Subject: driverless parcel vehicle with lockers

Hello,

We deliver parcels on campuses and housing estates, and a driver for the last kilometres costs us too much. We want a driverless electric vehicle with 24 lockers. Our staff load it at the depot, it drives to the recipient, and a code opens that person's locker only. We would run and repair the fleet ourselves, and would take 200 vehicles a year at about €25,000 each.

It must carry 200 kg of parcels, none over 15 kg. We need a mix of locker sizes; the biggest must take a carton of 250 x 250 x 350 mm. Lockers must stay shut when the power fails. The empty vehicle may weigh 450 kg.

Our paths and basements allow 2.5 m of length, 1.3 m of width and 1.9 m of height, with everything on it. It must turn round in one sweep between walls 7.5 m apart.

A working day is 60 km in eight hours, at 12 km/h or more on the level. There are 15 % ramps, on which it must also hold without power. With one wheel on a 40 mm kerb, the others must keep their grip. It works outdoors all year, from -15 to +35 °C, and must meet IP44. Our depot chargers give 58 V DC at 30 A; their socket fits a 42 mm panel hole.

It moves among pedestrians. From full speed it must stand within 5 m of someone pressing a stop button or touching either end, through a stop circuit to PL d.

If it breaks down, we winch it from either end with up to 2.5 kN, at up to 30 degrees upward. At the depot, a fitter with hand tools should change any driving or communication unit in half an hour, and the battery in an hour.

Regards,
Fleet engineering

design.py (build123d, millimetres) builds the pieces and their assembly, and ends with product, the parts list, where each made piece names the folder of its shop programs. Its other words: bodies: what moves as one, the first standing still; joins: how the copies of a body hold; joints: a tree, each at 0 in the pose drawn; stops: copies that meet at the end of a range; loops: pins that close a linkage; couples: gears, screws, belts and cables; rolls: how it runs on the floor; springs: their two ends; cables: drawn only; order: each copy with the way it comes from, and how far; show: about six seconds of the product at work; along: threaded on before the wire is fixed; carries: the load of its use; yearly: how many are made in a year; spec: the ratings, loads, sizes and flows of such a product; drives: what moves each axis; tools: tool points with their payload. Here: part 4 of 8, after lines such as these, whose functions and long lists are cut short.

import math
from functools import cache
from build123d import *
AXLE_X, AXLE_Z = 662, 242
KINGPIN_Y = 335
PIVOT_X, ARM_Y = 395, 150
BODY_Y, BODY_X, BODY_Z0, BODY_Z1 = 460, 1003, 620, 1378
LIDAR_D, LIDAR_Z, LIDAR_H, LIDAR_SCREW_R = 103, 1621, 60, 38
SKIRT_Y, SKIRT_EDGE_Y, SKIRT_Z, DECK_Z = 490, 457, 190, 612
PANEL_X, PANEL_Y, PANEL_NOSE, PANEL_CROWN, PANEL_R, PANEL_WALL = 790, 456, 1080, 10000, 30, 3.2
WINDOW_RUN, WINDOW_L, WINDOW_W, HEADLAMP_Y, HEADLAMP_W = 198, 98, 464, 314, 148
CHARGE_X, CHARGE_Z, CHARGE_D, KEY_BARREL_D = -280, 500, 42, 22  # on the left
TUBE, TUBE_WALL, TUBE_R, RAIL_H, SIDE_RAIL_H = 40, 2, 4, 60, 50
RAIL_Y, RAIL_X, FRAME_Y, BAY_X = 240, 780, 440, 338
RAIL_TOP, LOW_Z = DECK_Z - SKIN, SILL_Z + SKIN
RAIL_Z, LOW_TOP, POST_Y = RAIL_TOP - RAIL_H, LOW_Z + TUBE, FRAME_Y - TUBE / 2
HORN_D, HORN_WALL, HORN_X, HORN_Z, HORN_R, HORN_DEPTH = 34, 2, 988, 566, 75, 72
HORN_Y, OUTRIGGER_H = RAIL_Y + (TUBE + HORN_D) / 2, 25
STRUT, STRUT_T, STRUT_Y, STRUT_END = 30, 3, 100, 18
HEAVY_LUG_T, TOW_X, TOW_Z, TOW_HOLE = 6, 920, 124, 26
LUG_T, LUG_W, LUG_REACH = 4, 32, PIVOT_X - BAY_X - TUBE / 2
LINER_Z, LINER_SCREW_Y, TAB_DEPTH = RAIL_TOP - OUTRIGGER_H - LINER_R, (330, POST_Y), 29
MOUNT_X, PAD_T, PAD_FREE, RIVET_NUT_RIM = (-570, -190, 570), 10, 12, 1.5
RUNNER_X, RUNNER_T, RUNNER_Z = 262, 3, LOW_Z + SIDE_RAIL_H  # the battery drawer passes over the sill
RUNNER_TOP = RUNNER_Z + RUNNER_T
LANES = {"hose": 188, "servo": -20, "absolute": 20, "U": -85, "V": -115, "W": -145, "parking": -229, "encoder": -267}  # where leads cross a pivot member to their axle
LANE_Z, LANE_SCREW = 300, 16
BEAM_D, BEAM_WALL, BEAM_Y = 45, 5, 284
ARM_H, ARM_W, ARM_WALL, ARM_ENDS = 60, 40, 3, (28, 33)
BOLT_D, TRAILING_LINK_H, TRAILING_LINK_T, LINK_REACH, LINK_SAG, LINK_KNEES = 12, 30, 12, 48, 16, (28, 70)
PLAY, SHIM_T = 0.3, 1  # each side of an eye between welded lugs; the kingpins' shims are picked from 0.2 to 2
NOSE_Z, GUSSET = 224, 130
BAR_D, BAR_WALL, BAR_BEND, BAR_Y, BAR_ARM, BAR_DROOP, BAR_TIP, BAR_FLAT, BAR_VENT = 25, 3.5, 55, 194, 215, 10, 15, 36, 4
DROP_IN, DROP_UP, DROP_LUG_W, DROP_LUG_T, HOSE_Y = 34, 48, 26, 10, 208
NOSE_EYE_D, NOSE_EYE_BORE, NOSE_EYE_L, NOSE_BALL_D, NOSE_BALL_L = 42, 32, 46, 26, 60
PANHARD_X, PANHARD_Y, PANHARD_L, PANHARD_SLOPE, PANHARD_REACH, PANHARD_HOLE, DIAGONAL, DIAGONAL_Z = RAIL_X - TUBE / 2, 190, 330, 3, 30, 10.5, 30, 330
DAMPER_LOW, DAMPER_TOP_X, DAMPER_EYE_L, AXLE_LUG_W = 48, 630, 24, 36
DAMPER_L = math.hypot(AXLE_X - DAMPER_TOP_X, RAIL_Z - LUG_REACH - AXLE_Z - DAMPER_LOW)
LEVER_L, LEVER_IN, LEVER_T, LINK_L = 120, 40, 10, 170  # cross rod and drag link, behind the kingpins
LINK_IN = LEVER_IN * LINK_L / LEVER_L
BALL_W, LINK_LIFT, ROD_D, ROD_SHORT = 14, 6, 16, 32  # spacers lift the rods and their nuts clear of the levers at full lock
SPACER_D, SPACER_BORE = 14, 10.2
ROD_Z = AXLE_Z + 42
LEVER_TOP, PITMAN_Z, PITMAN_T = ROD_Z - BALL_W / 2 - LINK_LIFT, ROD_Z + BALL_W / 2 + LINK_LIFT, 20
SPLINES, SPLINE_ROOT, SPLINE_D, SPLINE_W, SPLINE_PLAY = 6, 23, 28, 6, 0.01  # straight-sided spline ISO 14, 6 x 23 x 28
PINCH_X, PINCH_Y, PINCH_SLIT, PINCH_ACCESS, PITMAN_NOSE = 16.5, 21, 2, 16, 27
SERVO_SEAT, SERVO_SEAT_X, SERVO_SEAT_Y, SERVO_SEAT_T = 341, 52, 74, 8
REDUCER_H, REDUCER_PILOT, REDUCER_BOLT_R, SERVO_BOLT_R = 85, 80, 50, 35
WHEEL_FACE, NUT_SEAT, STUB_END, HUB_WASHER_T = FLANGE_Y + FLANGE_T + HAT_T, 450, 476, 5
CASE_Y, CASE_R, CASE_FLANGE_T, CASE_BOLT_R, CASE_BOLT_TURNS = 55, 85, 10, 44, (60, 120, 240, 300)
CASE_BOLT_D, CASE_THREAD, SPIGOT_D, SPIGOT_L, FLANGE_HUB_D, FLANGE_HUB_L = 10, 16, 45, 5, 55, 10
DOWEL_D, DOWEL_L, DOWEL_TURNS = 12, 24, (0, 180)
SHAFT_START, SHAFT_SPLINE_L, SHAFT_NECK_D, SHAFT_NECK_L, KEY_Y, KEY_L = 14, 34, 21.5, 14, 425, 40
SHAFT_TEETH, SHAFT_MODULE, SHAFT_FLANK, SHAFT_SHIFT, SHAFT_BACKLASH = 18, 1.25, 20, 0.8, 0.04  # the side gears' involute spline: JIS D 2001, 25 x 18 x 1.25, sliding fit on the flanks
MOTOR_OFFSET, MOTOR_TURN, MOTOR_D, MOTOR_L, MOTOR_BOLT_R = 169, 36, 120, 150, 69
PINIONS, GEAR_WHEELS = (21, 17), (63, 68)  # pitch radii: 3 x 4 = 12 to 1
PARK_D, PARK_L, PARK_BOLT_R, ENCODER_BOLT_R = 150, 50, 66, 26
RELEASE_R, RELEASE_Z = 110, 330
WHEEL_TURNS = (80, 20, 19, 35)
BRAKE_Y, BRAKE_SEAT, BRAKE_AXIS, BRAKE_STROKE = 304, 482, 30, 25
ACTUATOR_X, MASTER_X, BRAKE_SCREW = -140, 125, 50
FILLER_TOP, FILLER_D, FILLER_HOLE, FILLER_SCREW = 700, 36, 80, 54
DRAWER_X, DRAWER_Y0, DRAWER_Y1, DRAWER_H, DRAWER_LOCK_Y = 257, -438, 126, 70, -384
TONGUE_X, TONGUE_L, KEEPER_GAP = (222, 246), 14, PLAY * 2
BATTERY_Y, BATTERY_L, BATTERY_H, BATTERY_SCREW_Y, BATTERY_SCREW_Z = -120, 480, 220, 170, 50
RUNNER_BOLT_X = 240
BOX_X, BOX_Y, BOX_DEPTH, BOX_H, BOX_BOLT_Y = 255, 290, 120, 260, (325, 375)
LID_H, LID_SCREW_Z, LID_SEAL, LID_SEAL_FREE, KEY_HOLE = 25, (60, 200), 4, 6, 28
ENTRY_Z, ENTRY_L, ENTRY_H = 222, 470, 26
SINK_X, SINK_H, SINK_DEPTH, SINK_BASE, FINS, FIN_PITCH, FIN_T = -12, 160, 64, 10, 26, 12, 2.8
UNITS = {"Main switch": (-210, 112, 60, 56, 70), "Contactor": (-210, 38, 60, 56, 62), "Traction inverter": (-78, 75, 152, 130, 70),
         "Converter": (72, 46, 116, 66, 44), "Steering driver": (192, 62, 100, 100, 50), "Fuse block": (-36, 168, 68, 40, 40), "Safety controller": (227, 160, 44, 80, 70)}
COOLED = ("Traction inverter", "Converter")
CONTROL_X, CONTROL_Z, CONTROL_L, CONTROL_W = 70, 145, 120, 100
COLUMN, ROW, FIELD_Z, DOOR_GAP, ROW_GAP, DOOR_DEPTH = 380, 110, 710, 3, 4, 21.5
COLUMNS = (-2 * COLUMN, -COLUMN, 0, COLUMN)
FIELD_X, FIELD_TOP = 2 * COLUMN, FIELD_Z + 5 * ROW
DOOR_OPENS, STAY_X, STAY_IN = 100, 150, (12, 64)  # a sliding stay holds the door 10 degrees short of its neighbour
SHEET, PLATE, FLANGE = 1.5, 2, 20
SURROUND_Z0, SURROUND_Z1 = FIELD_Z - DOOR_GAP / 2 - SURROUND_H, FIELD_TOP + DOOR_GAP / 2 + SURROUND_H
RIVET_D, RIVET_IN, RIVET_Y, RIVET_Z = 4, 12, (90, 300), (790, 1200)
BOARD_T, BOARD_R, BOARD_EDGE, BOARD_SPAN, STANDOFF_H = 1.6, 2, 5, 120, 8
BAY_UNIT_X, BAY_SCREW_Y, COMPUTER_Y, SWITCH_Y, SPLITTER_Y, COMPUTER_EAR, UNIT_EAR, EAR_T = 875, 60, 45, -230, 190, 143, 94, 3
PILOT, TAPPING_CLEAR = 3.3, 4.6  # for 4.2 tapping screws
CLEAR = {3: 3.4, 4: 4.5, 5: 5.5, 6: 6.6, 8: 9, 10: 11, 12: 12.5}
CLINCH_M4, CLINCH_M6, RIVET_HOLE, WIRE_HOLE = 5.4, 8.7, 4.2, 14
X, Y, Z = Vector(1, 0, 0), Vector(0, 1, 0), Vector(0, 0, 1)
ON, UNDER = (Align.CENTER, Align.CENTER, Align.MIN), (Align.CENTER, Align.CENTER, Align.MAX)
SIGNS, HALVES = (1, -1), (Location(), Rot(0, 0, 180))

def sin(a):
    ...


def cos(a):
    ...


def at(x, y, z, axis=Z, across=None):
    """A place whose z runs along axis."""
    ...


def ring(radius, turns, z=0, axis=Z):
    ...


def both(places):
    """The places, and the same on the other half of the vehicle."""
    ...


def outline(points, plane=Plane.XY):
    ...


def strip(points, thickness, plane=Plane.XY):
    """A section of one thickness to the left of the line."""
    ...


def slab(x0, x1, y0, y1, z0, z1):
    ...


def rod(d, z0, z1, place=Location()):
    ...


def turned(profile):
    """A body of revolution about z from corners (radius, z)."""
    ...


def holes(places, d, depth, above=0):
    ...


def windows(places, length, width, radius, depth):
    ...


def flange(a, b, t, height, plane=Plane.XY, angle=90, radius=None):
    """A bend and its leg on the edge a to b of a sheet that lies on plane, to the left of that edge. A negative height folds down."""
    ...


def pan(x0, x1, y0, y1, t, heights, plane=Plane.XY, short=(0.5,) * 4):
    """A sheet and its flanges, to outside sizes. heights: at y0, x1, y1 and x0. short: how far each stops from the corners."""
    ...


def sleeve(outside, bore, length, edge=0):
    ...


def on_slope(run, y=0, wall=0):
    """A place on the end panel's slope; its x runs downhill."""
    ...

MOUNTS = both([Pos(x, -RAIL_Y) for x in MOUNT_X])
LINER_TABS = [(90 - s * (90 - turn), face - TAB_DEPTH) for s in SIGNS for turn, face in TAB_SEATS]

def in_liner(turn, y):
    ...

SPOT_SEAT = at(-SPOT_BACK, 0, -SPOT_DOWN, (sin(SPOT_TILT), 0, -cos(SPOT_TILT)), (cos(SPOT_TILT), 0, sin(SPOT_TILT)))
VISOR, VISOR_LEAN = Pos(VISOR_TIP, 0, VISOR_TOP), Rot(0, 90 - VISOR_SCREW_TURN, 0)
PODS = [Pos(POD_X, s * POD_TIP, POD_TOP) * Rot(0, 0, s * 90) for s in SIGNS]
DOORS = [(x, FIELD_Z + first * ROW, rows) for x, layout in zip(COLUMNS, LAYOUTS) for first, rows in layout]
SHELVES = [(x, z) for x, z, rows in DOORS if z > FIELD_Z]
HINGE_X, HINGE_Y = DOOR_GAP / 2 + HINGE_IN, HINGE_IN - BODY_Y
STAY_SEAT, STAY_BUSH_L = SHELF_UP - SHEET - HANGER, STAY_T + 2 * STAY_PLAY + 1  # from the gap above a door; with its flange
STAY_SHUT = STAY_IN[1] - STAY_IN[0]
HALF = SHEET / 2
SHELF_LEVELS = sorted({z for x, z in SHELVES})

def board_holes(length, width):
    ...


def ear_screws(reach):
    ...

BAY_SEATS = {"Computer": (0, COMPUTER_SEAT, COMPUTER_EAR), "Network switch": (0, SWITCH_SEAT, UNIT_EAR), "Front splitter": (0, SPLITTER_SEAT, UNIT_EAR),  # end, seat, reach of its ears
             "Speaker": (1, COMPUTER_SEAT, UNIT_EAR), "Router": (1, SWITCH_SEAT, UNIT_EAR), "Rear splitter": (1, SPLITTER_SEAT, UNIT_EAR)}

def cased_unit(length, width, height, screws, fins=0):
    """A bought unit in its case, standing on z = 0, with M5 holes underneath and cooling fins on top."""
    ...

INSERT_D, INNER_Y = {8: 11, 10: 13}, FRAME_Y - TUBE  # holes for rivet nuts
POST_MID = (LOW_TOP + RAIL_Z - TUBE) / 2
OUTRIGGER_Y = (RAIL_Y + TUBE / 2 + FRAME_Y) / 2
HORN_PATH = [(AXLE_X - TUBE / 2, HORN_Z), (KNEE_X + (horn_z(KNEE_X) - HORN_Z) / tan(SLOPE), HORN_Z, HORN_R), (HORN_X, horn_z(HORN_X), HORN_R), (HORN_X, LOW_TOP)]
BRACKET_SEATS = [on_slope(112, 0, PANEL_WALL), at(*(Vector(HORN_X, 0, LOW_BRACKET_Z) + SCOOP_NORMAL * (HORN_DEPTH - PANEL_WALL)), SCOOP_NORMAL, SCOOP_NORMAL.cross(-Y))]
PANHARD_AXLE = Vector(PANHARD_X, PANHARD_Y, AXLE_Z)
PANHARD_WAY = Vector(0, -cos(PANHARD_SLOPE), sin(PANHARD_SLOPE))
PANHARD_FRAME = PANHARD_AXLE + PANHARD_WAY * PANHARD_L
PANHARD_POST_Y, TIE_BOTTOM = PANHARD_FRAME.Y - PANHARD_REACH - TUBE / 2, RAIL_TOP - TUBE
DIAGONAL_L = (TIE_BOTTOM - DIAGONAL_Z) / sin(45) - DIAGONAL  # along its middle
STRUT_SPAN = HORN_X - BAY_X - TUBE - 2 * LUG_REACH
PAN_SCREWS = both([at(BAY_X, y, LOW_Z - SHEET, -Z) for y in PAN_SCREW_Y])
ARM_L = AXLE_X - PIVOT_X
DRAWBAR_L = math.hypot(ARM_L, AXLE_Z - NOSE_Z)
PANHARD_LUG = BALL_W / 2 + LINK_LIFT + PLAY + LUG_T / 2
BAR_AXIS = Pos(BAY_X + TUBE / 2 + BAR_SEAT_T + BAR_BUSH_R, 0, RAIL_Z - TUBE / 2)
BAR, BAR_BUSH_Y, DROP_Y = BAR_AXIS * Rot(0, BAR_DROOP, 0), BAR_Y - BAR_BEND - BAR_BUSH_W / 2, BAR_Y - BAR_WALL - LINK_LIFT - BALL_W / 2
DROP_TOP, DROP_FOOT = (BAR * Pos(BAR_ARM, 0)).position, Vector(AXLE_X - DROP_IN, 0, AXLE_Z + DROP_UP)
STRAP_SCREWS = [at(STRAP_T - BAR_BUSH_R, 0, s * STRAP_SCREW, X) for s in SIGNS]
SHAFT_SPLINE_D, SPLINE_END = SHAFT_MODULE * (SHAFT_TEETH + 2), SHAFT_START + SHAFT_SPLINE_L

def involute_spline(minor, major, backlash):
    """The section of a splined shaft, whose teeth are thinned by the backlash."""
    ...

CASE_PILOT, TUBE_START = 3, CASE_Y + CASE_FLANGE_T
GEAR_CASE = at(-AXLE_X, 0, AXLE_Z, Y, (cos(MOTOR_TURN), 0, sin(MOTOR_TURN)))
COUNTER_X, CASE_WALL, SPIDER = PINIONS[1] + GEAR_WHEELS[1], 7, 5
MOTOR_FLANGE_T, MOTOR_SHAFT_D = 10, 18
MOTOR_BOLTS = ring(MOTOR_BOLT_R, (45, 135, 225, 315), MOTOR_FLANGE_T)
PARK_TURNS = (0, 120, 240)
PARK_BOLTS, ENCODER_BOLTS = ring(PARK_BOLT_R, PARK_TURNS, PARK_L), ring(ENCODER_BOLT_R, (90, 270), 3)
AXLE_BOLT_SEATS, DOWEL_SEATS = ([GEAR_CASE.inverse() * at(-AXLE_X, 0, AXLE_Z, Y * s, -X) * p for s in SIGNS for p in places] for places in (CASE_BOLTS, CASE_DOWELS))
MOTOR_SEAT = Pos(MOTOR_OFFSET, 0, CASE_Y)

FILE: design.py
@cache
def make_transaxle_case():
    inner = CASE_Y - CASE_WALL
    with BuildPart() as part:
        with BuildSketch():
            with Locations((MOTOR_OFFSET / 2, 0)):
                SlotCenterToCenter(MOTOR_OFFSET, 2 * CASE_R - 10)
        extrude(amount=CASE_Y, both=True)
        fillet(part.edges().filter_by(Plane.XY), 3)
        with BuildSketch():
            with Locations((MOTOR_OFFSET / 2, 0)):
                SlotCenterToCenter(MOTOR_OFFSET, 2 * CASE_R)
        extrude(amount=6, both=True)
        add(rod(14, CASE_R - 8, CASE_R + 14, at(COUNTER_X, 0, 0, -Y)))  # breather
        with BuildSketch():
            with Locations((MOTOR_OFFSET / 2, 0)):
                SlotCenterToCenter(MOTOR_OFFSET, 2 * (CASE_R - 5 - CASE_WALL))
        extrude(amount=inner, both=True, mode=Mode.SUBTRACT)
        add([rod(CASE_BOLT_D + 8, -CASE_FLANGE_T - CASE_THREAD - 1.5, -CASE_FLANGE_T - 1, p) for p in AXLE_BOLT_SEATS] + [rod(14, -MOTOR_FLANGE_T - 16, -MOTOR_FLANGE_T - 1, MOTOR_SEAT * p) for p in MOTOR_BOLTS])
        add([rod(DOWEL_D + 12, -CASE_FLANGE_T - 17, -CASE_FLANGE_T - 1, p) for p in DOWEL_SEATS])
        add([rod(38.1, -CASE_Y, CASE_Y), rod(20.1, -inner - 4, inner + 4, Pos(COUNTER_X, 0)), rod(30.1, -inner - 4, CASE_Y, Pos(MOTOR_OFFSET, 0)), rod(60, -CASE_PILOT, 0, MOTOR_SEAT)], mode=Mode.SUBTRACT)
        holes([at(0, 0, s * CASE_Y, Z * s) for s in SIGNS], SPIGOT_D, SPIGOT_L + 0.5)
        holes(AXLE_BOLT_SEATS, CASE_BOLT_D, CASE_FLANGE_T + CASE_THREAD)
        holes(DOWEL_SEATS, DOWEL_D, DOWEL_L + 0.5)
        holes([MOTOR_SEAT * p for p in MOTOR_BOLTS], 8, MOTOR_FLANGE_T + 14)
    return part.part


@cache
def make_differential():
    """Final wheel and differential cage, at their pitch sizes."""
    with BuildPart() as part:
        half = [(GEAR_WHEELS[1] - 0.1, 12), (34, 12), (30, 17), (21.5, 17), (21.5, CASE_Y - CASE_WALL - 0.1), (19.05, CASE_Y - CASE_WALL - 0.1), (19.05, SPIDER), (0, SPIDER)]
        revolve(outline(half + [(r, -z) for r, z in half[::-1]], Plane.XZ), Axis.Z)
    return part.part


@cache
def make_side_gear():
    with BuildPart() as part:
        add(rod(38, SPIDER + 0.1, CASE_Y - SPIGOT_L - 0.2))
        with BuildSketch(Plane.XY.offset(SHAFT_START - 1)):
            add(involute_spline(SHAFT_SPLINE_D - 2 * SHAFT_MODULE, SHAFT_SPLINE_D, 0))
        extrude(amount=CASE_Y, mode=Mode.SUBTRACT)
    return part.part


@cache
def make_countershaft():
    end = CASE_Y - CASE_WALL + 3.9
    with BuildPart() as part:
        add([rod(20, -end, end), rod(2 * PINIONS[1], -13, 19), rod(2 * GEAR_WHEELS[0] - 0.2, 19, 37)])
    return part.part


def flatted_shaft(d, z0, z1):
    return rod(d, z0, z1) & slab(-d, d * 0.4, -d, d, z0, z1)


@cache
def make_input_pinion():
    with BuildPart() as part:
        add([rod(30, CASE_WALL - CASE_Y - 3.9, CASE_Y - CASE_PILOT - 0.5), rod(2 * PINIONS[0], 18, 38)])
        add(flatted_shaft(MOTOR_SHAFT_D + 0.04, 20, CASE_Y), mode=Mode.SUBTRACT)
    return part.part


@cache
def make_motor_stator():
    r = MOTOR_D / 2
    with BuildPart() as part:
        add([rod(59.9, 0.2 - CASE_PILOT, 0), rod(2 * MOTOR_BOLT_R + 18, 0, MOTOR_FLANGE_T) & slab(-r - 4, r + 4, -r - 4, r + 4, 0, MOTOR_FLANGE_T), rod(MOTOR_D, MOTOR_FLANGE_T, MOTOR_L)])
        add([Rot(0, 0, a) * slab(r - 1, r + 8, -1.5, 1.5, MOTOR_FLANGE_T, MOTOR_L - 10) for a in range(0, 360, 15) if a % 90 != 45])
        add(slab(r - 2, r + 32, -28, 28, 20, 100))  # terminal box
        add([Rot(0, 0, a) * slab(r - 2, PARK_D / 2, -7, 7, MOTOR_L - 16, MOTOR_L) for a in PARK_TURNS])  # ears for the brake
        add([rod(69, 24, MOTOR_L - 24), rod(MOTOR_SHAFT_D + 0.1, -CASE_PILOT, MOTOR_L)], mode=Mode.SUBTRACT)
        holes(MOTOR_BOLTS, CLEAR[8], MOTOR_FLANGE_T)
        holes([Pos(0, 0, MOTOR_L) * p for p in PARK_BOLTS], 6, PARK_L + 14)
    return part.part


@cache
def make_motor_rotor():
    with BuildPart() as part:
        add([flatted_shaft(MOTOR_SHAFT_D, 22 - CASE_Y, -CASE_PILOT), rod(MOTOR_SHAFT_D, -CASE_PILOT, MOTOR_L + 1), rod(68, 24.2, MOTOR_L - 24.2), flatted_shaft(MOTOR_SHAFT_D, MOTOR_L + 1, MOTOR_L + PARK_L + 6)])
    return part.part


RELEASE = Rot(0, 0, MOTOR_TURN - 90) * Pos(RELEASE_R, 0, PARK_L)  # straight above the brake


@cache
def make_parking_brake():
    """With a release lever, and a stay for the sheath of its Bowden cable; the lever is drawn fixed"""
    with BuildPart() as part:
        add(sleeve(PARK_D, MOTOR_SHAFT_D + 2, PARK_L, 1))
        add([RELEASE * slab(PARK_D / 2 - RELEASE_R - 4, 9, -9, 9, z - 6, z) for z in (0, -26)] + [rod(2, -26, -6, RELEASE)])
        add(rod(118, 5, 13.4), mode=Mode.SUBTRACT)
        holes(PARK_BOLTS, CLEAR[6], PARK_L)
        holes([Pos(0, 0, PARK_L) * p for p in ENCODER_BOLTS], 4, 15)
    return part.part


RELEASE_THREAD = 14


@cache
def make_release_handle():
    """Pulled and turned, it holds the parking brake off for towing; drawn home"""
    with BuildPart() as part:
        add([rod(8, -30, 26), rod(BOLT_D, -RELEASE_THREAD, 0), rod(20, 0, 8), rod(14, -28, 28, at(0, 0, 30, Y))])
    return part.part


@cache
def make_friction_disc():
    with BuildPart() as part:
        add(rod(116, 5.2, 13.2))
        add(flatted_shaft(MOTOR_SHAFT_D + 0.04, 0, 20), mode=Mode.SUBTRACT)
    return part.part


@cache
def make_encoder():
    with BuildPart() as part:
        add([rod(2 * ENCODER_BOLT_R + 10, 0, 3), rod(42, 3, 22)])
        add(rod(MOTOR_SHAFT_D + 2, 0, 7), mode=Mode.SUBTRACT)
        holes(ENCODER_BOLTS, CLEAR[4], 3)
    return part.part


# ======================================================================== Steering
REDUCER_FLANGE_T, SERVO_FLANGE_T, SERVO_L, OUTPUT_D = 8, 7, 112, 30
REDUCER_BOLTS, SERVO_BOLTS = ring(REDUCER_BOLT_R, (45, 135, 225, 315), REDUCER_FLANGE_T), ring(SERVO_BOLT_R, (45, 135, 225, 315), SERVO_FLANGE_T)


@cache
def make_servo_bracket():
    """Its origin is on the front beam's axis."""
    top, bend = SERVO_SEAT - AXLE_Z, 1.5 * SERVO_SEAT_T
    lie, x, y = Plane.XY.offset(top - SERVO_SEAT_T), SERVO_SEAT_X, SERVO_SEAT_Y - SERVO_SEAT_T - bend
    with BuildPart() as part:
        add([lie * slab(-x, x, -y, y, 0, SERVO_SEAT_T), *(flange((-s * x, -s * y), (s * x, -s * y), SERVO_SEAT_T, 8 - top, lie, radius=bend) for s in SIGNS)])
        holes([at(0, SERVO_SEAT_Y, 0, Y)], BEAM_D + 0.2, 2 * SERVO_SEAT_Y)
        holes([Pos(0, 0, top)], REDUCER_PILOT + 0.3, SERVO_SEAT_T)
        holes([at(PINCH_X, SERVO_SEAT_Y, PITMAN_Z + PITMAN_T / 2 - AXLE_Z, Y)], PINCH_ACCESS, SERVO_SEAT_T)  # for the pinch bolt and its key
        holes([Pos(0, 0, top) * p for p in REDUCER_BOLTS], 6, REDUCER_FLANGE_T + SERVO_SEAT_T)
    return part.part


@cache
def make_reducer_case():
    with BuildPart() as part:
        with BuildSketch():
            RectangleRounded(90, 90, 8)
        extrude(amount=REDUCER_FLANGE_T)
        add([rod(REDUCER_PILOT, -3, 0), rod(80, 0, REDUCER_H)])
        add([rod(58, 14, REDUCER_H - 20), rod(OUTPUT_D + 0.1, -4, 14), rod(26.2, 20, REDUCER_H), rod(50, REDUCER_H - 3, REDUCER_H)], mode=Mode.SUBTRACT)  # 60 mm servo flange: pilot 50, PCD 70
        holes(REDUCER_BOLTS, CLEAR[6], REDUCER_FLANGE_T)
        holes([Pos(0, 0, REDUCER_H) * p for p in SERVO_BOLTS], 5, SERVO_FLANGE_T + 12)
    return part.part


OUTPUT_END, PINCH = PITMAN_Z - SERVO_SEAT, at(PINCH_X, PINCH_Y, PITMAN_T / 2, Y)


def spline(play, z0, z1):
    """The shaft's section, with so much play all round. One tooth faces the pinch bolt."""
    with BuildSketch(Plane.XY.offset(z0)) as section:
        with PolarLocations(0, SPLINES // 2):
            Rectangle(2 * SPLINE_D, SPLINE_W + 2 * play)
        Circle(SPLINE_D / 2 + play, mode=Mode.INTERSECT)
        Circle(SPLINE_ROOT / 2 + play)
    return Solid.extrude(section.sketch.face(), Z * (z1 - z0))


@cache
def make_reducer_output():
    """The pinch bolt lies in the groove round its splines, so that the arm can't drop even if the bolt is slack."""
    middle, r = OUTPUT_END + PITMAN_T / 2, PINCH_X - 4.1
    with BuildPart() as part:
        add([spline(0, OUTPUT_END, OUTPUT_END + PITMAN_T), rod(OUTPUT_D, OUTPUT_END + PITMAN_T, 14.1), rod(57, 14.1, 42)])
        add(Pos(0, 0, middle) * Solid.make_torus(PINCH_X, PINCH_X - r), mode=Mode.SUBTRACT)
    return part.part


@cache
def make_reducer_sun():
    with BuildPart() as part:
        add([rod(26, 42.2, REDUCER_H - 4), rod(40, 42.2, REDUCER_H - 20.2)])
        add(flatted_shaft(14.04, REDUCER_H - 30, REDUCER_H), mode=Mode.SUBTRACT)
    return part.part


@cache
def make_servo_stator():
    with BuildPart() as part:
        with BuildSketch():
            RectangleRounded(60, 60, 5)
        extrude(amount=SERVO_FLANGE_T)
        add([rod(49.9, -2.8, 0), rod(58, 0, SERVO_L - 20), rod(52, 0, SERVO_L), slab(-38, 0, -12, 12, SERVO_L - 52, SERVO_L - 8)])
        add([rod(31, 14, SERVO_L - 34), rod(14.1, -3, SERVO_L - 22)], mode=Mode.SUBTRACT)
        holes(SERVO_BOLTS, CLEAR[5], SERVO_FLANGE_T)
    return part.part


@cache
def make_servo_rotor():
    with BuildPart() as part:
        add([flatted_shaft(14, -28, -3), rod(14, -3, SERVO_L - 23), rod(30, 14.2, SERVO_L - 34.2)])
    return part.part


def pitman_outline():
    return outline([(PITMAN_NOSE, -PINCH_Y, 3), (PITMAN_NOSE, PINCH_Y, 3), (-30, PINCH_Y, 60), (-LINK_L - 14, 12, 11), (-LINK_L - 14, -12, 11), (-30, -PINCH_Y, 60)])


@cache
def make_steering_arm():
    """Splined on the reducer's shaft, and drawn tight by a bolt across its slit."""
    with BuildPart() as part:
        with BuildSketch():
            add(pitman_outline())
            with Locations((-LINK_L, 0)):
                Circle(5.1, mode=Mode.SUBTRACT)
        extrude(amount=PITMAN_T)
        add([spline(SPLINE_PLAY, 0, PITMAN_T), slab(0, PITMAN_NOSE, -PINCH_SLIT / 2, PINCH_SLIT / 2, 0, PITMAN_T)], mode=Mode.SUBTRACT)
        holes([PINCH], 8, 2 * PINCH_Y)
        holes([PINCH], CLEAR[8], PINCH_Y)
    return part.part


ROD_END_L, ROD_TAP = 48, 22


@cache
def make_rod_end():
    with BuildPart() as part:
        Cylinder(14, 10.5)
        add(rod(10, 10, ROD_END_L, at(0, 0, 0, X)))
        Sphere(9.55, mode=Mode.SUBTRACT)
    return part.part


@cache
def make_rod_end_ball():
    with BuildPart() as part:
        Sphere(9.5)
        Box(20, 20, BALL_W, mode=Mode.INTERSECT)
        Hole(5.02)
    return part.part


LEVER_Y, LINK_Y = KINGPIN_Y - LEVER_IN, KINGPIN_Y - LINK_IN


def track_rod(centres):
    """Its length is set by half turns of a rod end, and locked by the nuts."""
    length = centres - 2 * ROD_SHORT
    with BuildPart() as part:
        Cylinder(ROD_D / 2, length)
        ends = [at(0, 0, s * length / 2, Z * s) for s in SIGNS]
        holes(ends, 10, ROD_TAP)
        add([end * turned([(0, -ROD_TAP - 8.5), (4.25, -ROD_TAP - 6), (4.25, 0), (0, 0)]) for end in ends], mode=Mode.SUBTRACT)
    return part.part


@cache
def make_cross_rod():
    return track_rod(2 * LEVER_Y)


@cache
def make_drag_link():
    return track_rod(LINK_Y)


@cache
def make_panhard_rod():
    return track_rod(PANHARD_L)


@cache
def make_drop_link():
    return track_rod((DROP_TOP - DROP_FOOT).length)


@cache
def make_link_spacer():
    return sleeve(SPACER_D, SPACER_BORE, LINK_LIFT, 0.3)


# ======================================================================== Service brake
BRAKE_SCREWS = [at(s * BRAKE_SCREW, 0, -LUG_T, -Z) for s in SIGNS]
ACTUATOR, MASTER = Pos(ACTUATOR_X, BRAKE_Y, BRAKE_SEAT), Pos(MASTER_X, BRAKE_Y, BRAKE_SEAT)
BRAKE_LINE, COUPLING_X, COUPLING_L = at(0, 0, BRAKE_AXIS, X), -22, 30


@cache
def make_brake_bracket():
    with BuildPart() as part:
        add(pan(ACTUATOR_X - 80, MASTER_X + 80, RAIL_Y + TUBE / 2, BRAKE_Y + 34, LUG_T, (RAIL_TOP - 30 - BRAKE_SEAT + LUG_T, 0, 0, 0), Plane.XY.offset(BRAKE_SEAT - LUG_T)))
        holes([seat * p for seat in (ACTUATOR, MASTER) for p in BRAKE_SCREWS], CLEAR[8], LUG_T)
    return part.part


@cache
def make_brake_actuator():
    with BuildPart() as part:
        Box(170, 56, 56, align=ON)
        chamfer(part.edges().filter_by(Axis.X), 4)
        add(rod(44, -85, 25, at(0, 0, 74, X)))  # its motor
        add(rod(20.1, -20, 85, BRAKE_LINE), mode=Mode.SUBTRACT)
        holes(BRAKE_SCREWS, 8, LUG_T + 15)
    return part.part


@cache
def make_actuator_rod():
    end = COUPLING_X - ACTUATOR_X
    with BuildPart() as part:
        add([rod(20, -20, end, BRAKE_LINE), rod(8, end, end + 12, BRAKE_LINE)])
    return part.part


@cache
def make_brake_link():
    return sleeve(14, 8, COUPLING_L)


PISTON_X = (-66, 20)

@cache
def make_master_cylinder():
    with BuildPart() as part:
        add([slab(-62, 62, -14, 14, 0, BRAKE_AXIS), rod(36, -75, 75, BRAKE_LINE), *(rod(14, BRAKE_AXIS, 60, Pos(s * 25, 0)) for s in SIGNS)])
        with BuildSketch(Plane.XY.offset(56)):  # reservoir
            RectangleRounded(90, 50, 12)
        extrude(amount=42)
        cap = FILLER_TOP - BRAKE_SEAT
        add([rod(FILLER_D - 8, 98, cap), rod(FILLER_D, cap - 16, cap)])  # its neck rises to the lockers' floor
        add([rod(19.1, PISTON_X[0], PISTON_X[1] + BRAKE_STROKE, BRAKE_LINE), rod(9, -75, 0, BRAKE_LINE)], mode=Mode.SUBTRACT)
        holes(BRAKE_SCREWS, 8, LUG_T + 15)
    return part.part


@cache
def make_master_piston():
    with BuildPart() as part:
        add([rod(19, *PISTON_X, BRAKE_LINE), rod(8, COUPLING_X + COUPLING_L - 12 - MASTER_X, 0, BRAKE_LINE)])
    return part.part


# ======================================================================== Battery and electrical box
BATTERY_SCREWS = [at(s * DRAWER_X, BATTERY_Y + k * BATTERY_SCREW_Y, BATTERY_SCREW_Z, X * s) for s in SIGNS for k in SIGNS]
DRAWER_LOCKS = [Pos(s * RUNNER_BOLT_X, DRAWER_LOCK_Y, PLATE) for s in SIGNS]
BATTERY_PLUG = Vector(UNITS["Main switch"][0], BATTERY_Y + BATTERY_L / 2 + 26, BATTERY_H - 36)
PLUG_D, CONNECTOR_DEPTH, CONNECTOR_SEAT = 44, 30, at(BATTERY_PLUG.X, DRAWER_Y1 + 1 + RUNNER_T, BATTERY_PLUG.Z, Y)
CONNECTOR_SCREWS = [at(s * 32, 0, -RUNNER_T, -Z) for s in SIGNS]


@cache
def make_battery_drawer():
    with BuildPart() as part:
        edge, (inner, outer) = DRAWER_Y1 - 2 * PLATE, TONGUE_X
        add([*pan(-DRAWER_X, DRAWER_X, DRAWER_Y0, edge, PLATE, (DRAWER_H, DRAWER_H, 0, DRAWER_H)), flange((inner - 4, edge), (4 - inner, edge), PLATE, 24)])
        for s in SIGNS:  # tongues that slide under the keepers and hold the inner end down
            extrude(outline([(s * inner, edge), (s * outer, edge), (s * outer, DRAWER_Y1 + TONGUE_L, 5), (s * inner, DRAWER_Y1 + TONGUE_L, 5)]), amount=PLATE, dir=Z)
        windows([at(s * 110, DRAWER_Y0, DRAWER_H - 28, Y) for s in SIGNS], 110, 28, 13, 4)  # hand holes
        holes(BATTERY_SCREWS + DRAWER_LOCKS, CLEAR[6], PLATE)
    return part.part


@cache
def make_battery():
    with BuildPart() as part:
        with Locations((0, BATTERY_Y, PLATE)):
            Box(2 * (DRAWER_X - PLATE), BATTERY_L, BATTERY_H, align=ON)
        chamfer(part.edges(), 4)
        add(at(*BATTERY_PLUG, Y) * turned([(0, -30), (PLUG_D / 2, -30), (PLUG_D / 2, -4), (PLUG_D / 2 - 3, 0), (0, 0)]))  # plug for power, charging and CAN
        holes(BATTERY_SCREWS, 6, 16)
    return part.part


def tongue_notch(side):
    add(slab(0, side * (TONGUE_X[1] + 1), DRAWER_Y1, CONNECTOR_SEAT.position.Y, 0, PLATE + KEEPER_GAP), mode=Mode.SUBTRACT)


@cache
def make_drawer_keeper():
    """Welded across the front runner."""
    with BuildPart() as part:
        extrude(outline([(RUNNER_X - TUBE, 0), (RUNNER_X - RUNNER_T, 0), (RUNNER_X - RUNNER_T, TUBE - RUNNER_T), (RUNNER_X - TUBE, 16, 5)], Plane.XZ.offset(-CONNECTOR_SEAT.position.Y)), amount=RUNNER_T, dir=-Y)
        tongue_notch(1)
    return part.part


@cache
def make_connector_bracket():
    """Welded into the rear runner; it is also the drawer's end stop and second keeper."""
    with BuildPart() as part:
        add(pan(RUNNER_T - RUNNER_X, BATTERY_PLUG.X + 48, 0, BATTERY_H, RUNNER_T, (0, 0, 0, -56), Plane.XZ.offset(-CONNECTOR_SEAT.position.Y)))
        holes([CONNECTOR_SEAT], PLUG_D + 6, RUNNER_T)
        holes([CONNECTOR_SEAT * p for p in CONNECTOR_SCREWS], CLEAR[5], RUNNER_T)
        tongue_notch(-1)
    return part.part


@cache
def make_battery_connector():
    """Pushing the drawer home plugs the battery in."""
    depth = BATTERY_PLUG.Y - CONNECTOR_SEAT.position.Y + 1
    with BuildPart() as part:
        Box(80, 60, CONNECTOR_DEPTH, align=ON)
        fillet(part.edges().filter_by(Axis.Z), 6)
        add(turned([(0, 0), (PLUG_D / 2 + 3, 0), (PLUG_D / 2 + 0.25, 4), (PLUG_D / 2 + 0.25, depth), (0, depth)]), mode=Mode.SUBTRACT)
        holes(CONNECTOR_SCREWS, 5, RUNNER_T + 12)
    return part.part


BOX = at(0, BOX_Y, RUNNER_TOP, Y, -X)  # its back wall: x to the rear, y up
BOX_BOLTS = [at(s * RUNNER_BOLT_X, -RUNNER_T, y - BOX_Y, -Y) for s in SIGNS for y in BOX_BOLT_Y]
LID_SCREWS = [at(s * (BOX_X + SHEET), z, BOX_DEPTH - 10, X * s) for s in SIGNS for z in LID_SCREW_Z]
# the cables that leave the box: place along the vehicle, diameter
ENTRIES = {"plus": (-220, 11), "minus": (-146, 11), "U": (-130, 9), "V": (-116, 9), "W": (-102, 9), "encoder": (-89, 6), "parking": (-78, 6), "push": (-50, 6), "body": (-22, 10),
           "pack": (22, 5), "rear": (34, 6), "trunk": (54, 12), "brake": (76, 6), "front": (106, 6), "servo": (170, 8), "absolute": (198, 6), "halt": (210, 6), "stop": (222, 5)}


def unit_seat(name):
    x, z = UNITS[name][:2]
    return Pos(-x, z, SHEET)


def unit_screws(name):
    return [Pos(s * (UNITS[name][2] / 2 - 10), 0, EAR_T) for s in SIGNS]


CONTROL_SEAT = Pos(-CONTROL_X, CONTROL_Z, STANDOFF_H)
CONTROL_PLUGS = {**{name: (CONTROL_X - ENTRIES[name][0], y) for name, y in (("rear", 38), ("brake", 38), ("front", 38), ("trunk", -7), ("pack", -5))},
                 "supply": (-5, -39), "inverter": (48, -21), "steering": (-49, -21), "safety": (17, -37)}


@cache
def make_electrical_box():
    """Its four corner seams are sealed after coating"""
    with BuildPart() as part:
        add(pan(-BOX_X, BOX_X, 0, BOX_H, SHEET, (BOX_DEPTH,) * 4, short=(0.2,) * 4))
        for name in UNITS:
            holes([unit_seat(name) * p for p in unit_screws(name)], CLEAR[5] if name in COOLED else CLINCH_M6, EAR_T + SHEET)
        holes([CONTROL_SEAT * p for p in board_holes(CONTROL_L, CONTROL_W)], 4.2, STANDOFF_H)
        holes(BOX_BOLTS, CLINCH_M6, RUNNER_T + SHEET)
        holes(LID_SCREWS, CLINCH_M6, 2 * SHEET)
        windows([Pos(0, ENTRY_Z)], ENTRY_L, ENTRY_H, 6, 3)
    return part.part


SINK_SEAT = Pos(-SINK_X, SINK_H / 2) * Rot(0, 180, 0)
SINK_SCREWS = [unit_seat(name) * p for name in COOLED for p in unit_screws(name)]
SINK_TAPS = [SINK_SEAT.inverse() * p for p in SINK_SCREWS]


@cache
def make_heat_sink():
    """On the outside of the box's back wall, fins upright, bedded in heat paste; the screws of inverter and converter draw it up."""
    with BuildPart() as part:
        with BuildSketch(Plane.XZ):
            Rectangle((FINS - 1) * FIN_PITCH + FIN_T, SINK_BASE, align=(Align.CENTER, Align.MIN))
            with GridLocations(FIN_PITCH, 1, FINS, 1):
                Rectangle(FIN_T, SINK_DEPTH, align=(Align.CENTER, Align.MIN))
        extrude(amount=SINK_H / 2, both=True)
        holes(SINK_TAPS, 5, EAR_T + SHEET + SINK_BASE - 1)
    return part.part


@cache
def make_box_lid():
    with BuildPart() as part:
        add(pan(-BOX_X - SHEET, BOX_X + SHEET, 0.5, BOX_H + SHEET + 0.5, SHEET, (0, -LID_H, -LID_H, -LID_H), Plane.XY.offset(BOX_DEPTH + LID_SEAL)))
        holes(LID_SCREWS, CLEAR[6], SHEET)
        holes([unit_seat("Main switch") * Pos(0, 0, BOX_DEPTH + 10)], KEY_HOLE, 20)
    return part.part


@cache
def make_lid_seal():
    with BuildPart() as part:
        with BuildSketch(Plane.XY.offset(BOX_DEPTH + LID_SEAL)):
            with Locations((0, (BOX_H + 0.5) / 2)):
                Rectangle(2 * BOX_X, BOX_H - 0.5)
                Rectangle(2 * BOX_X - 24, BOX_H - 24, mode=Mode.SUBTRACT)
        extrude(amount=-LID_SEAL_FREE)
    return part.part


@cache
def make_cable_entry():
    """It splits along its holes, so that leads are laid in with their plugs on; drawn shut"""
    with BuildPart() as part:
        for z0, z1, more in ((-4, 0, 8), (0, SHEET, 0), (SHEET, SHEET + 2, 2)):
            with BuildSketch(Plane.XY.offset(z0)):
                RectangleRounded(ENTRY_L + more, ENTRY_H + more, 6 + more / 2)
            extrude(amount=z1 - z0)
        for x, d in ENTRIES.values():
            holes([Pos(-x, 0, 5)], d + 0.5, 10)
    return part.part


def box_unit(name, fins=0):
    """A unit with a foot in a notch at each end, whose screws are reached through the service hatch."""
    length, width, height = UNITS[name][2:]
    with BuildPart() as part:
        add(cased_unit(length, width, height, (), fins))
        add([slab(s * (length / 2 - 16), s * (length / 2 + 1), -6.5, 6.5, EAR_T, height + 1) for s in SIGNS], mode=Mode.SUBTRACT)
        holes(unit_screws(name), CLEAR[5 if name in COOLED else 6], EAR_T)
    return part.part


@cache
def make_traction_inverter():
    return box_unit("Traction inverter")


@cache
def make_contactor():
    return box_unit("Contactor")


@cache
def make_main_switch():
    with BuildPart() as part:
        add(box_unit("Main switch"))
        with Locations((0, 0, UNITS["Main switch"][4])):
            Cylinder(13, 6, align=ON)
        reach = SKIRT_Y - BOX_Y - SHEET  # its key barrel ends flush with the left skirt
        Cylinder(KEY_BARREL_D / 2, reach, align=ON)
        with Locations((0, 0, reach)):
            Box(3, 12, 20, mode=Mode.SUBTRACT)
    return part.part


@cache
def make_fuse_block():
    return box_unit("Fuse block")


@cache
def make_converter():
    return box_unit("Converter", 7)


@cache
def make_safety_controller():
    return box_unit("Safety controller")


@cache
def make_steering_driver():
    return box_unit("Steering driver", 7)


# ======================================================================== Fasteners, to their standards' outer sizes
HEADS = {"ISO4762": {4: (7, 4), 5: (8.5, 5), 6: (10, 6), 8: (13, 8), 10: (16, 10)}, "ISO7380": {4: (7.6, 2.2), 5: (9.5, 2.75), 6: (10.5, 3.3), 8: (14, 4.4)},
         "ISO7380-2": {5: (11.8, 2.75)}, "ISO7045": {3: (5.6, 2.4)}, "TAPPING": {4.2: (8, 3.5)}, "ISO4017": {8: (13, 5.3), 10: (16, 6.4), 12: (18, 7.5)}}
NUTS = {"ISO7040 M10": (10, 16, 8.4, 11.4), "ISO7040 M12": (12, 18, 10.8, 14.4), "ISO7040 M16": (16, 24, 14.8, 19.6),
        "ISO4035 M8": (8, 13, 4, 4), "ISO4035 M10x1": (10, 16, 5, 5), "ISO4035 M10": (10, 16, 5, 5), "ISO4035 M12": (12, 18, 6, 6), "panel nut M22x1": (22, 28, 5, 5), "panel nut M42x1.5": (42, 50, 6, 6)}
WASHERS = {"ISO7089 M10": (20, 10.5, 2), "hardened washer 17x32x5": (32, 17, HUB_WASHER_T)}


def hexagon(flats, plane=Plane.XY):
    return outline([(flats / 2 / cos(30) * cos(a), flats / 2 / cos(30) * sin(a)) for a in range(0, 360, 60)], plane)


@cache
def make_screw(name):
    kind, size = name.split()
    d, length = map(float, size.lstrip("M").split("x"))
    width, height = HEADS[kind][d]
    tip, point = (0.4, 0.8 * d) if kind == "TAPPING" else (d / 2 - min(0.6, 0.12 * d), min(0.6, 0.12 * d))
    with BuildPart() as part:
        revolve(outline([(0, -length), (tip, -length), (d / 2, point - length), (d / 2, 0), (0, 0)], Plane.XZ), Axis.Z)
        if kind == "ISO4017":
            extrude(hexagon(width), amount=height, dir=Z)
        else:
            top = (0.9 if kind == "ISO4762" else 0.6) * width / 2
            revolve(outline([(0, 0), (width / 2, 0), (width / 2, height * (0.9 if kind == "ISO4762" else 0.4)), (top, height), (0, height)], Plane.XZ), Axis.Z)
            extrude(hexagon(0.6 * d, Plane.XY.offset(height)), amount=height / 2, dir=-Z, mode=Mode.SUBTRACT)
    return part.part


@cache
def make_nut(name):
    d, flats, height, total = NUTS[name]
    with BuildPart() as part:
        extrude(hexagon(flats), amount=height, dir=Z)
        if total > height:
            revolve(outline([(0, height), (0.47 * flats, height), (0.47 * flats, total, 1), (0, total)], Plane.XZ), Axis.Z)
        add(rod(d, 0, total), mode=Mode.SUBTRACT)
    return part.part


@cache
def make_washer(name):
    return sleeve(*WASHERS[name])


@cache
def make_grommet(hole, bore, wall):
    """Pushed into a hole in a wall that lies under z = 0."""
    r, inner = hole / 2, bore / 2
    with BuildPart() as part:
        revolve(outline([(inner, -wall - 3), (r - 0.5, -wall - 3), (r + 0.8, -wall), (r, -wall), (r, 0), (r + 3, 0), (r + 2, 1.5), (inner, 1.5)], Plane.XZ), Axis.Z)
    return part.part


@cache
def make_cable_clip(d):
    """Holds a lead where it leaves the frame for an axle."""
    height = LANE_Z - AXLE_Z - TUBE / 2
    with BuildPart() as part:
        extrude(strip([(0, height), (0, 0, 3), (LANE_SCREW + 6, 0)], SHEET, Plane.YZ), amount=6.5, both=True)
        add(rod(d + 4, -6.5, 6.5, at(0, 0, height, X)))
        holes([at(7, 0, height, X)], d, 14)
        holes([Pos(0, LANE_SCREW, SHEET)], TAPPING_CLEAR, SHEET)
    return part.part


@cache
def make_rivet(grip):
    with BuildPart() as part:
        revolve(outline([(0, -grip - 2.4), (2, -grip - 2), (3.5, -grip), (RIVET_D / 2, -grip), (RIVET_D / 2, 0), (3.5, 0), (2, 2), (0, 2.4)], Plane.XZ), Axis.Z)
    return part.part


@cache
def make_clinch_nut(d=6, shank=CLINCH_M6, body=11, height=4):
    with BuildPart() as part:
        revolve(outline([(d / 2, -0.9), (shank / 2, -0.9), (shank / 2, 0), (body / 2, 0), (body / 2, height), (d / 2, height)], Plane.XZ), Axis.Z)
    return part.part


def make_fan_nut():
    return make_clinch_nut(4, CLINCH_M4, 7.9, 2)


@cache
def make_rivet_nut(d=10, rim=RIVET_NUT_RIM):
    """Without its bulge"""
    with BuildPart() as part:
        Cylinder(INSERT_D[d] / 2, 2 * d + 1, align=UNDER)
        if rim:
            Cylinder(INSERT_D[d] / 2 + 3, rim, align=ON)
        Hole(d / 2)
    return part.part


def make_bumper_nut():
    return make_rivet_nut(8, 0)


@cache
def make_standoff():
    return sleeve(4.2, 3, STANDOFF_H)


# ======================================================================== Where the copies stand
FRONT, REAR = HALVES
RIGHT_LEFT = (-1, 1)
CORNER_NAMES = ("front right", "front left", "rear right", "rear left")
CORNER_SIGNS = [(sx, sy) for sx in SIGNS for sy in RIGHT_LEFT]
CORNERS = [at(sx * AXLE_X, 0, AXLE_Z, Y * sy, X * sx) for sx, sy in CORNER_SIGNS]
WHEELS = [corner * Rot(0, 0, turn) for corner, turn in zip(CORNERS, WHEEL_TURNS)]
KINGPINS = [Pos(AXLE_X, s * KINGPIN_Y, AXLE_Z) * Rot(0, 0, 90 - 90 * s) for s in RIGHT_LEFT]
PIVOTS = [at(-PIVOT_X, s * ARM_Y, AXLE_Z, Y * s, -X) for s in RIGHT_LEFT]
NOSE = at(PIVOT_X, 0, NOSE_Z, -Y, X)
LINK_FOOT = PIVOTS[1] * Pos(ARM_L - LINK_REACH, 0)
AXLE_BALLS = [NOSE, *PIVOTS, LINK_FOOT]
BAR_MOUNTS = both([BAR_AXIS * Pos(0, s * BAR_BUSH_Y) for s in RIGHT_LEFT])
DROP_WAYS = [Vector(sx * (DROP_TOP.X - DROP_FOOT.X), 0, DROP_TOP.Z - DROP_FOOT.Z).normalized() for sx, sy in CORNER_SIGNS]
DROP_ENDS = [at(sx * ball.X, sy * DROP_Y, ball.Z, Y * sy, way * s) for (sx, sy), way in zip(CORNER_SIGNS, DROP_WAYS) for ball, s in zip((DROP_FOOT, DROP_TOP), SIGNS)]
DRAWBAR = at(PIVOT_X, 0, NOSE_Z, (NOSE_Z - AXLE_Z, 0, ARM_L), (ARM_L, 0, AXLE_Z - NOSE_Z))
PANHARD_BALLS = [Pos(PANHARD_AXLE), Pos(PANHARD_FRAME)]
PANHARD_ENDS = [at(*ball.position, PANHARD_WAY.cross(X), PANHARD_WAY * s) for ball, s in zip(PANHARD_BALLS, SIGNS)]
STRUT_Z, DIAGONAL_OUT = LOW_Z + TUBE / 2, DIAGONAL_L / 2 * sin(45)
STRUT_LUGS = both([at(x, s * STRUT_Y, STRUT_Z, Y * s, way) for x, way in ((PIVOT_X, X), (PIVOT_X + STRUT_SPAN, -X)) for s in RIGHT_LEFT])
RELEASE_LUG = at(LUG_REACH + TUBE / 2 - BAY_X, POST_Y, RELEASE_Z, Y, X)
DAMPER_TOPS = [at(sx * DAMPER_TOP_X, sy * RAIL_Y, RAIL_Z - LUG_REACH, Y * sy, -Z) for sx, sy in CORNER_SIGNS]
DAMPER_FEET = [at(sx * AXLE_X, sy * RAIL_Y, AXLE_Z + DAMPER_LOW, Y * -sy, X * sy) for sx, sy in CORNER_SIGNS]
DAMPERS = [at(*foot.position, top.position - foot.position) for foot, top in zip(DAMPER_FEET, DAMPER_TOPS)]
DAMPER_LUG, NOSE_LUG = (DAMPER_EYE_L + LUG_T) / 2 + PLAY, (NOSE_BALL_L + HEAVY_LUG_T) / 2 + PLAY
LEVER_X, LINK_X = AXLE_X - LEVER_L, AXLE_X - LINK_L
ROD_ENDS = [Pos(x, y, ROD_Z) * Rot(0, 0, turn) for x, y, turn in ((LEVER_X, -LEVER_Y, 90), (LEVER_X, LEVER_Y, -90), (LINK_X, -LINK_Y, 90), (LINK_X, 0, -90))]
REDUCER, PITMAN = Pos(AXLE_X, 0, SERVO_SEAT), Pos(AXLE_X, 0, PITMAN_Z)
SERVO, MOTOR = REDUCER * Pos(0, 0, REDUCER_H), GEAR_CASE * MOTOR_SEAT
PARK = MOTOR * Pos(0, 0, MOTOR_L)
ENCODER, DRAWER = PARK * Pos(0, 0, PARK_L), Pos(0, 0, RUNNER_TOP)
LINERS = [at(s * AXLE_X, 0, LINER_Z, -Y, X) for s in SIGNS]
BRACKETS = both([Pos(0, s * (HORN_Y + HORN_D / 2)) * seat * Rot(0, 0, 90 - 90 * s) for s in RIGHT_LEFT for seat in BRACKET_SEATS])
SPOTS = [hood_place * SPOT_SEAT for hood_place in both([VISOR]) + PODS]
TIE_SPLITTER = at(RAIL_X, 0, RAIL_TOP - TUBE / 2, X, -Z)
BAY_SCREWS = [HALVES[end] * seat * p for end, seat, reach in BAY_SEATS.values() for p in ear_screws(reach)]
LIDAR, FLIP = Pos(0, 0, LIDAR_Z), Rot(180, 0, 0)
BALL_BOLTS = [p * Pos(0, 0, BALL_W / 2) for p in (*ROD_ENDS[:3], ROD_ENDS[3] * FLIP)]
ARCH_SCREWS = both([liner * in_liner(a, y) for liner in LINERS for a, y in LINER_TABS])
COLUMN_ENDS = both([at(x + HINGE_X, HINGE_Y, z, way) for x in COLUMNS for z, way in ((SURROUND_Z0, -Z), (SURROUND_Z1, Z))])
ALL_DOORS = [(half, x, z, rows) for half in HALVES for x, z, rows in DOORS]
STAYS = [half * Pos(x + STAY_X, STAY_IN[0] - BODY_Y, z + rows * ROW) for half, x, z, rows in ALL_DOORS]
SHELF_GUIDES, TOP_GUIDES = ([p * Pos(0, STAY_SHUT) for p in STAYS if (p.position.Z == FIELD_TOP) == top] for top in (False, True))
STAY_PIN = at(0, 0, STAY_SEAT - STAY_BUSH_L, -Z)
POCKETS = both([on_slope(WINDOW_RUN, 0, PANEL_WALL) * FLIP])


def shelf_rivets(shelves):
    """Where a wall has so many shelves against it at one level."""
    return both([at(x + HALF + SHEET * ((x, z) in SHELVES), -y, z, X) for x in (*COLUMNS, FIELD_X) for z in SHELF_LEVELS for y in RIVET_Y
                 if ((x, z) in SHELVES) + ((x - COLUMN, z) in SHELVES) == shelves])


def doors(size):
    return [half * Pos(x, -BODY_Y, z) for half, x, z, rows in ALL_DOORS if rows == size]


def on_each(bases, places):
    return [base * place for base in bases for place in places]


def lane(end, y):
    return end * Pos(BAY_X, y, AXLE_Z + TUBE / 2)


def faces(offset):
    return [Pos(0, 0, s * offset) for s in SIGNS]


PLACES = {
    # Frame
    "Main rail": both([Pos(0, -RAIL_Y, RAIL_Z + RAIL_H / 2)]),
    "Upper cross member": both([Pos(BAY_X, 0, RAIL_Z - TUBE / 2)]),
    "Lower cross member": both([Pos(BAY_X, 0, LOW_Z + TUBE / 2)]),
    "Pivot member": both([Pos(BAY_X, 0, AXLE_Z)]),
    "Side rail": both([Pos(0, -POST_Y, LOW_Z + SIDE_RAIL_H / 2)]),
    "Post": both([Pos(BAY_X, s * POST_Y, POST_MID) for s in RIGHT_LEFT]),
    "End tie": both([Pos(RAIL_X - TUBE / 2, 0, RAIL_TOP - TUBE / 2)]),
    "Outrigger": both([Pos(AXLE_X, s * OUTRIGGER_Y, RAIL_TOP - OUTRIGGER_H / 2) * Rot(0, 0, 90 - 90 * s) for s in RIGHT_LEFT]),
    "Horn": both([Pos(0, s * HORN_Y) for s in RIGHT_LEFT]),
    "Bumper bar": both([Pos(HORN_X, 0, LOW_Z + TUBE / 2)]),
    "Lug": on_each(DAMPER_TOPS, faces(DAMPER_LUG)) + STRUT_LUGS + [RELEASE_LUG],
    "Pivot lug": on_each(PIVOTS, faces(NOSE_LUG)),
    "Bar seat": BAR_MOUNTS,
    "Nose lug": on_each([NOSE], faces(NOSE_LUG)),
    "Panhard post": [Pos(PANHARD_X, PANHARD_POST_Y, TIE_BOTTOM)],
    "Panhard diagonal": [at(PANHARD_X, PANHARD_POST_Y + TUBE / 2 + DIAGONAL_OUT, TIE_BOTTOM - DIAGONAL_OUT, X, Y + Z)],
    "Panhard lug": on_each([PANHARD_BALLS[1] * Rot(0, 0, 90)], faces(PANHARD_LUG)),
    "Tow eye": HALVES,
    "Bumper strut": both([Pos(PIVOT_X + STRUT_SPAN / 2, s * (STRUT_Y + LUG_T / 2), STRUT_Z) * Rot(0, 0, 90 - 90 * s) for s in RIGHT_LEFT]),
    "Strut bolt": [p * Pos(0, 0, LUG_T / 2 + STRUT_T) for p in STRUT_LUGS],
    "Strut nut": [p * FLIP * Pos(0, 0, LUG_T / 2) for p in STRUT_LUGS],
    "Front runner": [Pos(0, 0, RUNNER_Z)],
    "Rear runner": [Pos(0, 0, RUNNER_Z)],
    "Connector bracket": [DRAWER],
    "Drawer keeper": [DRAWER],
    "Brake bracket": [FRONT],
    "Rivet nut": [Pos(0, 0, RAIL_TOP) * p for p in MOUNTS],
    "Runner nut": [at(s * RUNNER_BOLT_X, DRAWER_LOCK_Y, RUNNER_Z, -Z) for s in SIGNS],
    "Tube plug": both([at(x, s * FRAME_Y, z, Y * s) for x, z in ((BAY_X, RAIL_Z - TUBE / 2), (BAY_X, STRUT_Z), (HORN_X, STRUT_Z)) for s in RIGHT_LEFT]),
    "Rail plug": both([at(s * RAIL_X, -RAIL_Y, RAIL_Z + RAIL_H / 2, X * s) for s in SIGNS]),
    "Outrigger plug": both([at(AXLE_X, s * FRAME_Y, RAIL_TOP - OUTRIGGER_H / 2, Y * s) for s in RIGHT_LEFT]),
    "Horn plug": both([at(HORN_PATH[0][0], s * HORN_Y, HORN_Z, -X) for s in RIGHT_LEFT]),
    "Cable clip": [lane(end, s * LANES["hose"]) for end in HALVES for s in SIGNS] + [lane(FRONT, LANES["absolute"]), lane(REAR, LANES["parking"]), lane(REAR, LANES["encoder"])],
    "Servo cable clip": [lane(FRONT, LANES["servo"])],
    "Motor cable clip": [lane(REAR, LANES[phase]) for phase in "UVW"],
    "Belly pan": [FRONT],
    "Pan screw": PAN_SCREWS,
    # Suspension
    "Trailing arm": [Pos(PIVOTS[0].position) * REAR],
    "Trailing link": PIVOTS[1:],
    "Link lug": on_each([LINK_FOOT * Pos(LINK_REACH, 0) * Rot(0, 0, 90)], faces(NOSE_LUG)),
    "Pivot bolt": [p * Pos(0, 0, NOSE_LUG + HEAVY_LUG_T / 2) for p in AXLE_BALLS[1:]],
    "Drawbar": [DRAWBAR],
    "Drawbar gusset": [DRAWBAR * Pos(DRAWBAR_L - BEAM_D / 2, s * ARM_W / 2) * Rot(90 - 90 * s, 0, 0) for s in RIGHT_LEFT],
    "Nose eye": [p * Pos(0, 0, -NOSE_EYE_L / 2) for p in AXLE_BALLS],
    "Nose socket": AXLE_BALLS,
    "Nose ball": AXLE_BALLS,
    "Nose bolt": [NOSE * Pos(0, 0, NOSE_LUG + HEAVY_LUG_T / 2)],
    "Panhard ear": on_each(PANHARD_BALLS[:1], faces(PANHARD_LUG)),
    "Panhard rod": [at(*(PANHARD_AXLE + PANHARD_FRAME) / 2, PANHARD_WAY)],
    "Panhard bolt": [p * Pos(0, 0, PANHARD_LUG + LUG_T / 2) for p in PANHARD_BALLS],
    "Panhard nut": [p * FLIP * Pos(0, 0, PANHARD_LUG + LUG_T / 2) for p in PANHARD_BALLS],
    "Damper bolt": [p * Pos(0, 0, DAMPER_LUG + LUG_T / 2) for p in DAMPER_TOPS + DAMPER_FEET],
    "Suspension nut": [p * FLIP * Pos(0, 0, face) for places, face in ((DAMPER_TOPS + DAMPER_FEET, DAMPER_LUG + LUG_T / 2), (AXLE_BALLS, NOSE_LUG + HEAVY_LUG_T / 2)) for p in places],
    "Roll bar": both([BAR]),
    "Bar bush": BAR_MOUNTS,
    "Bar strap": BAR_MOUNTS,
    "Strap screw": on_each(BAR_MOUNTS, STRAP_SCREWS),
    "Drop link": [at(*(foot.position + top.position) / 2, way) for foot, top, way in zip(DROP_ENDS[::2], DROP_ENDS[1::2], DROP_WAYS)],
    "Drop link lug": [at(sx * AXLE_X, sy * (BAR_Y - BAR_WALL + DROP_LUG_T / 2), AXLE_Z, -Y, (DROP_UP, 0, sx * DROP_IN)) for sx, sy in CORNER_SIGNS],
    "Drop link bolt": [p * FLIP * Pos(0, 0, BALL_W / 2) for p in DROP_ENDS],
    "Drop link nut": [p * Pos(0, 0, BALL_W / 2 + LINK_LIFT + grip) for p, grip in zip(DROP_ENDS, (DROP_LUG_T, 2 * BAR_WALL) * 4)],
    "Damper lug": on_each([p * Pos(0, -DAMPER_LOW) for p in DAMPER_FEET], faces(DAMPER_LUG)),
    "Front damper body": DAMPERS[:2],
    "Front damper rod": [p * Pos(0, 0, DAMPER_L) for p in DAMPERS[:2]],
    "Front damper ball": DAMPER_FEET[:2] + DAMPER_TOPS[:2],
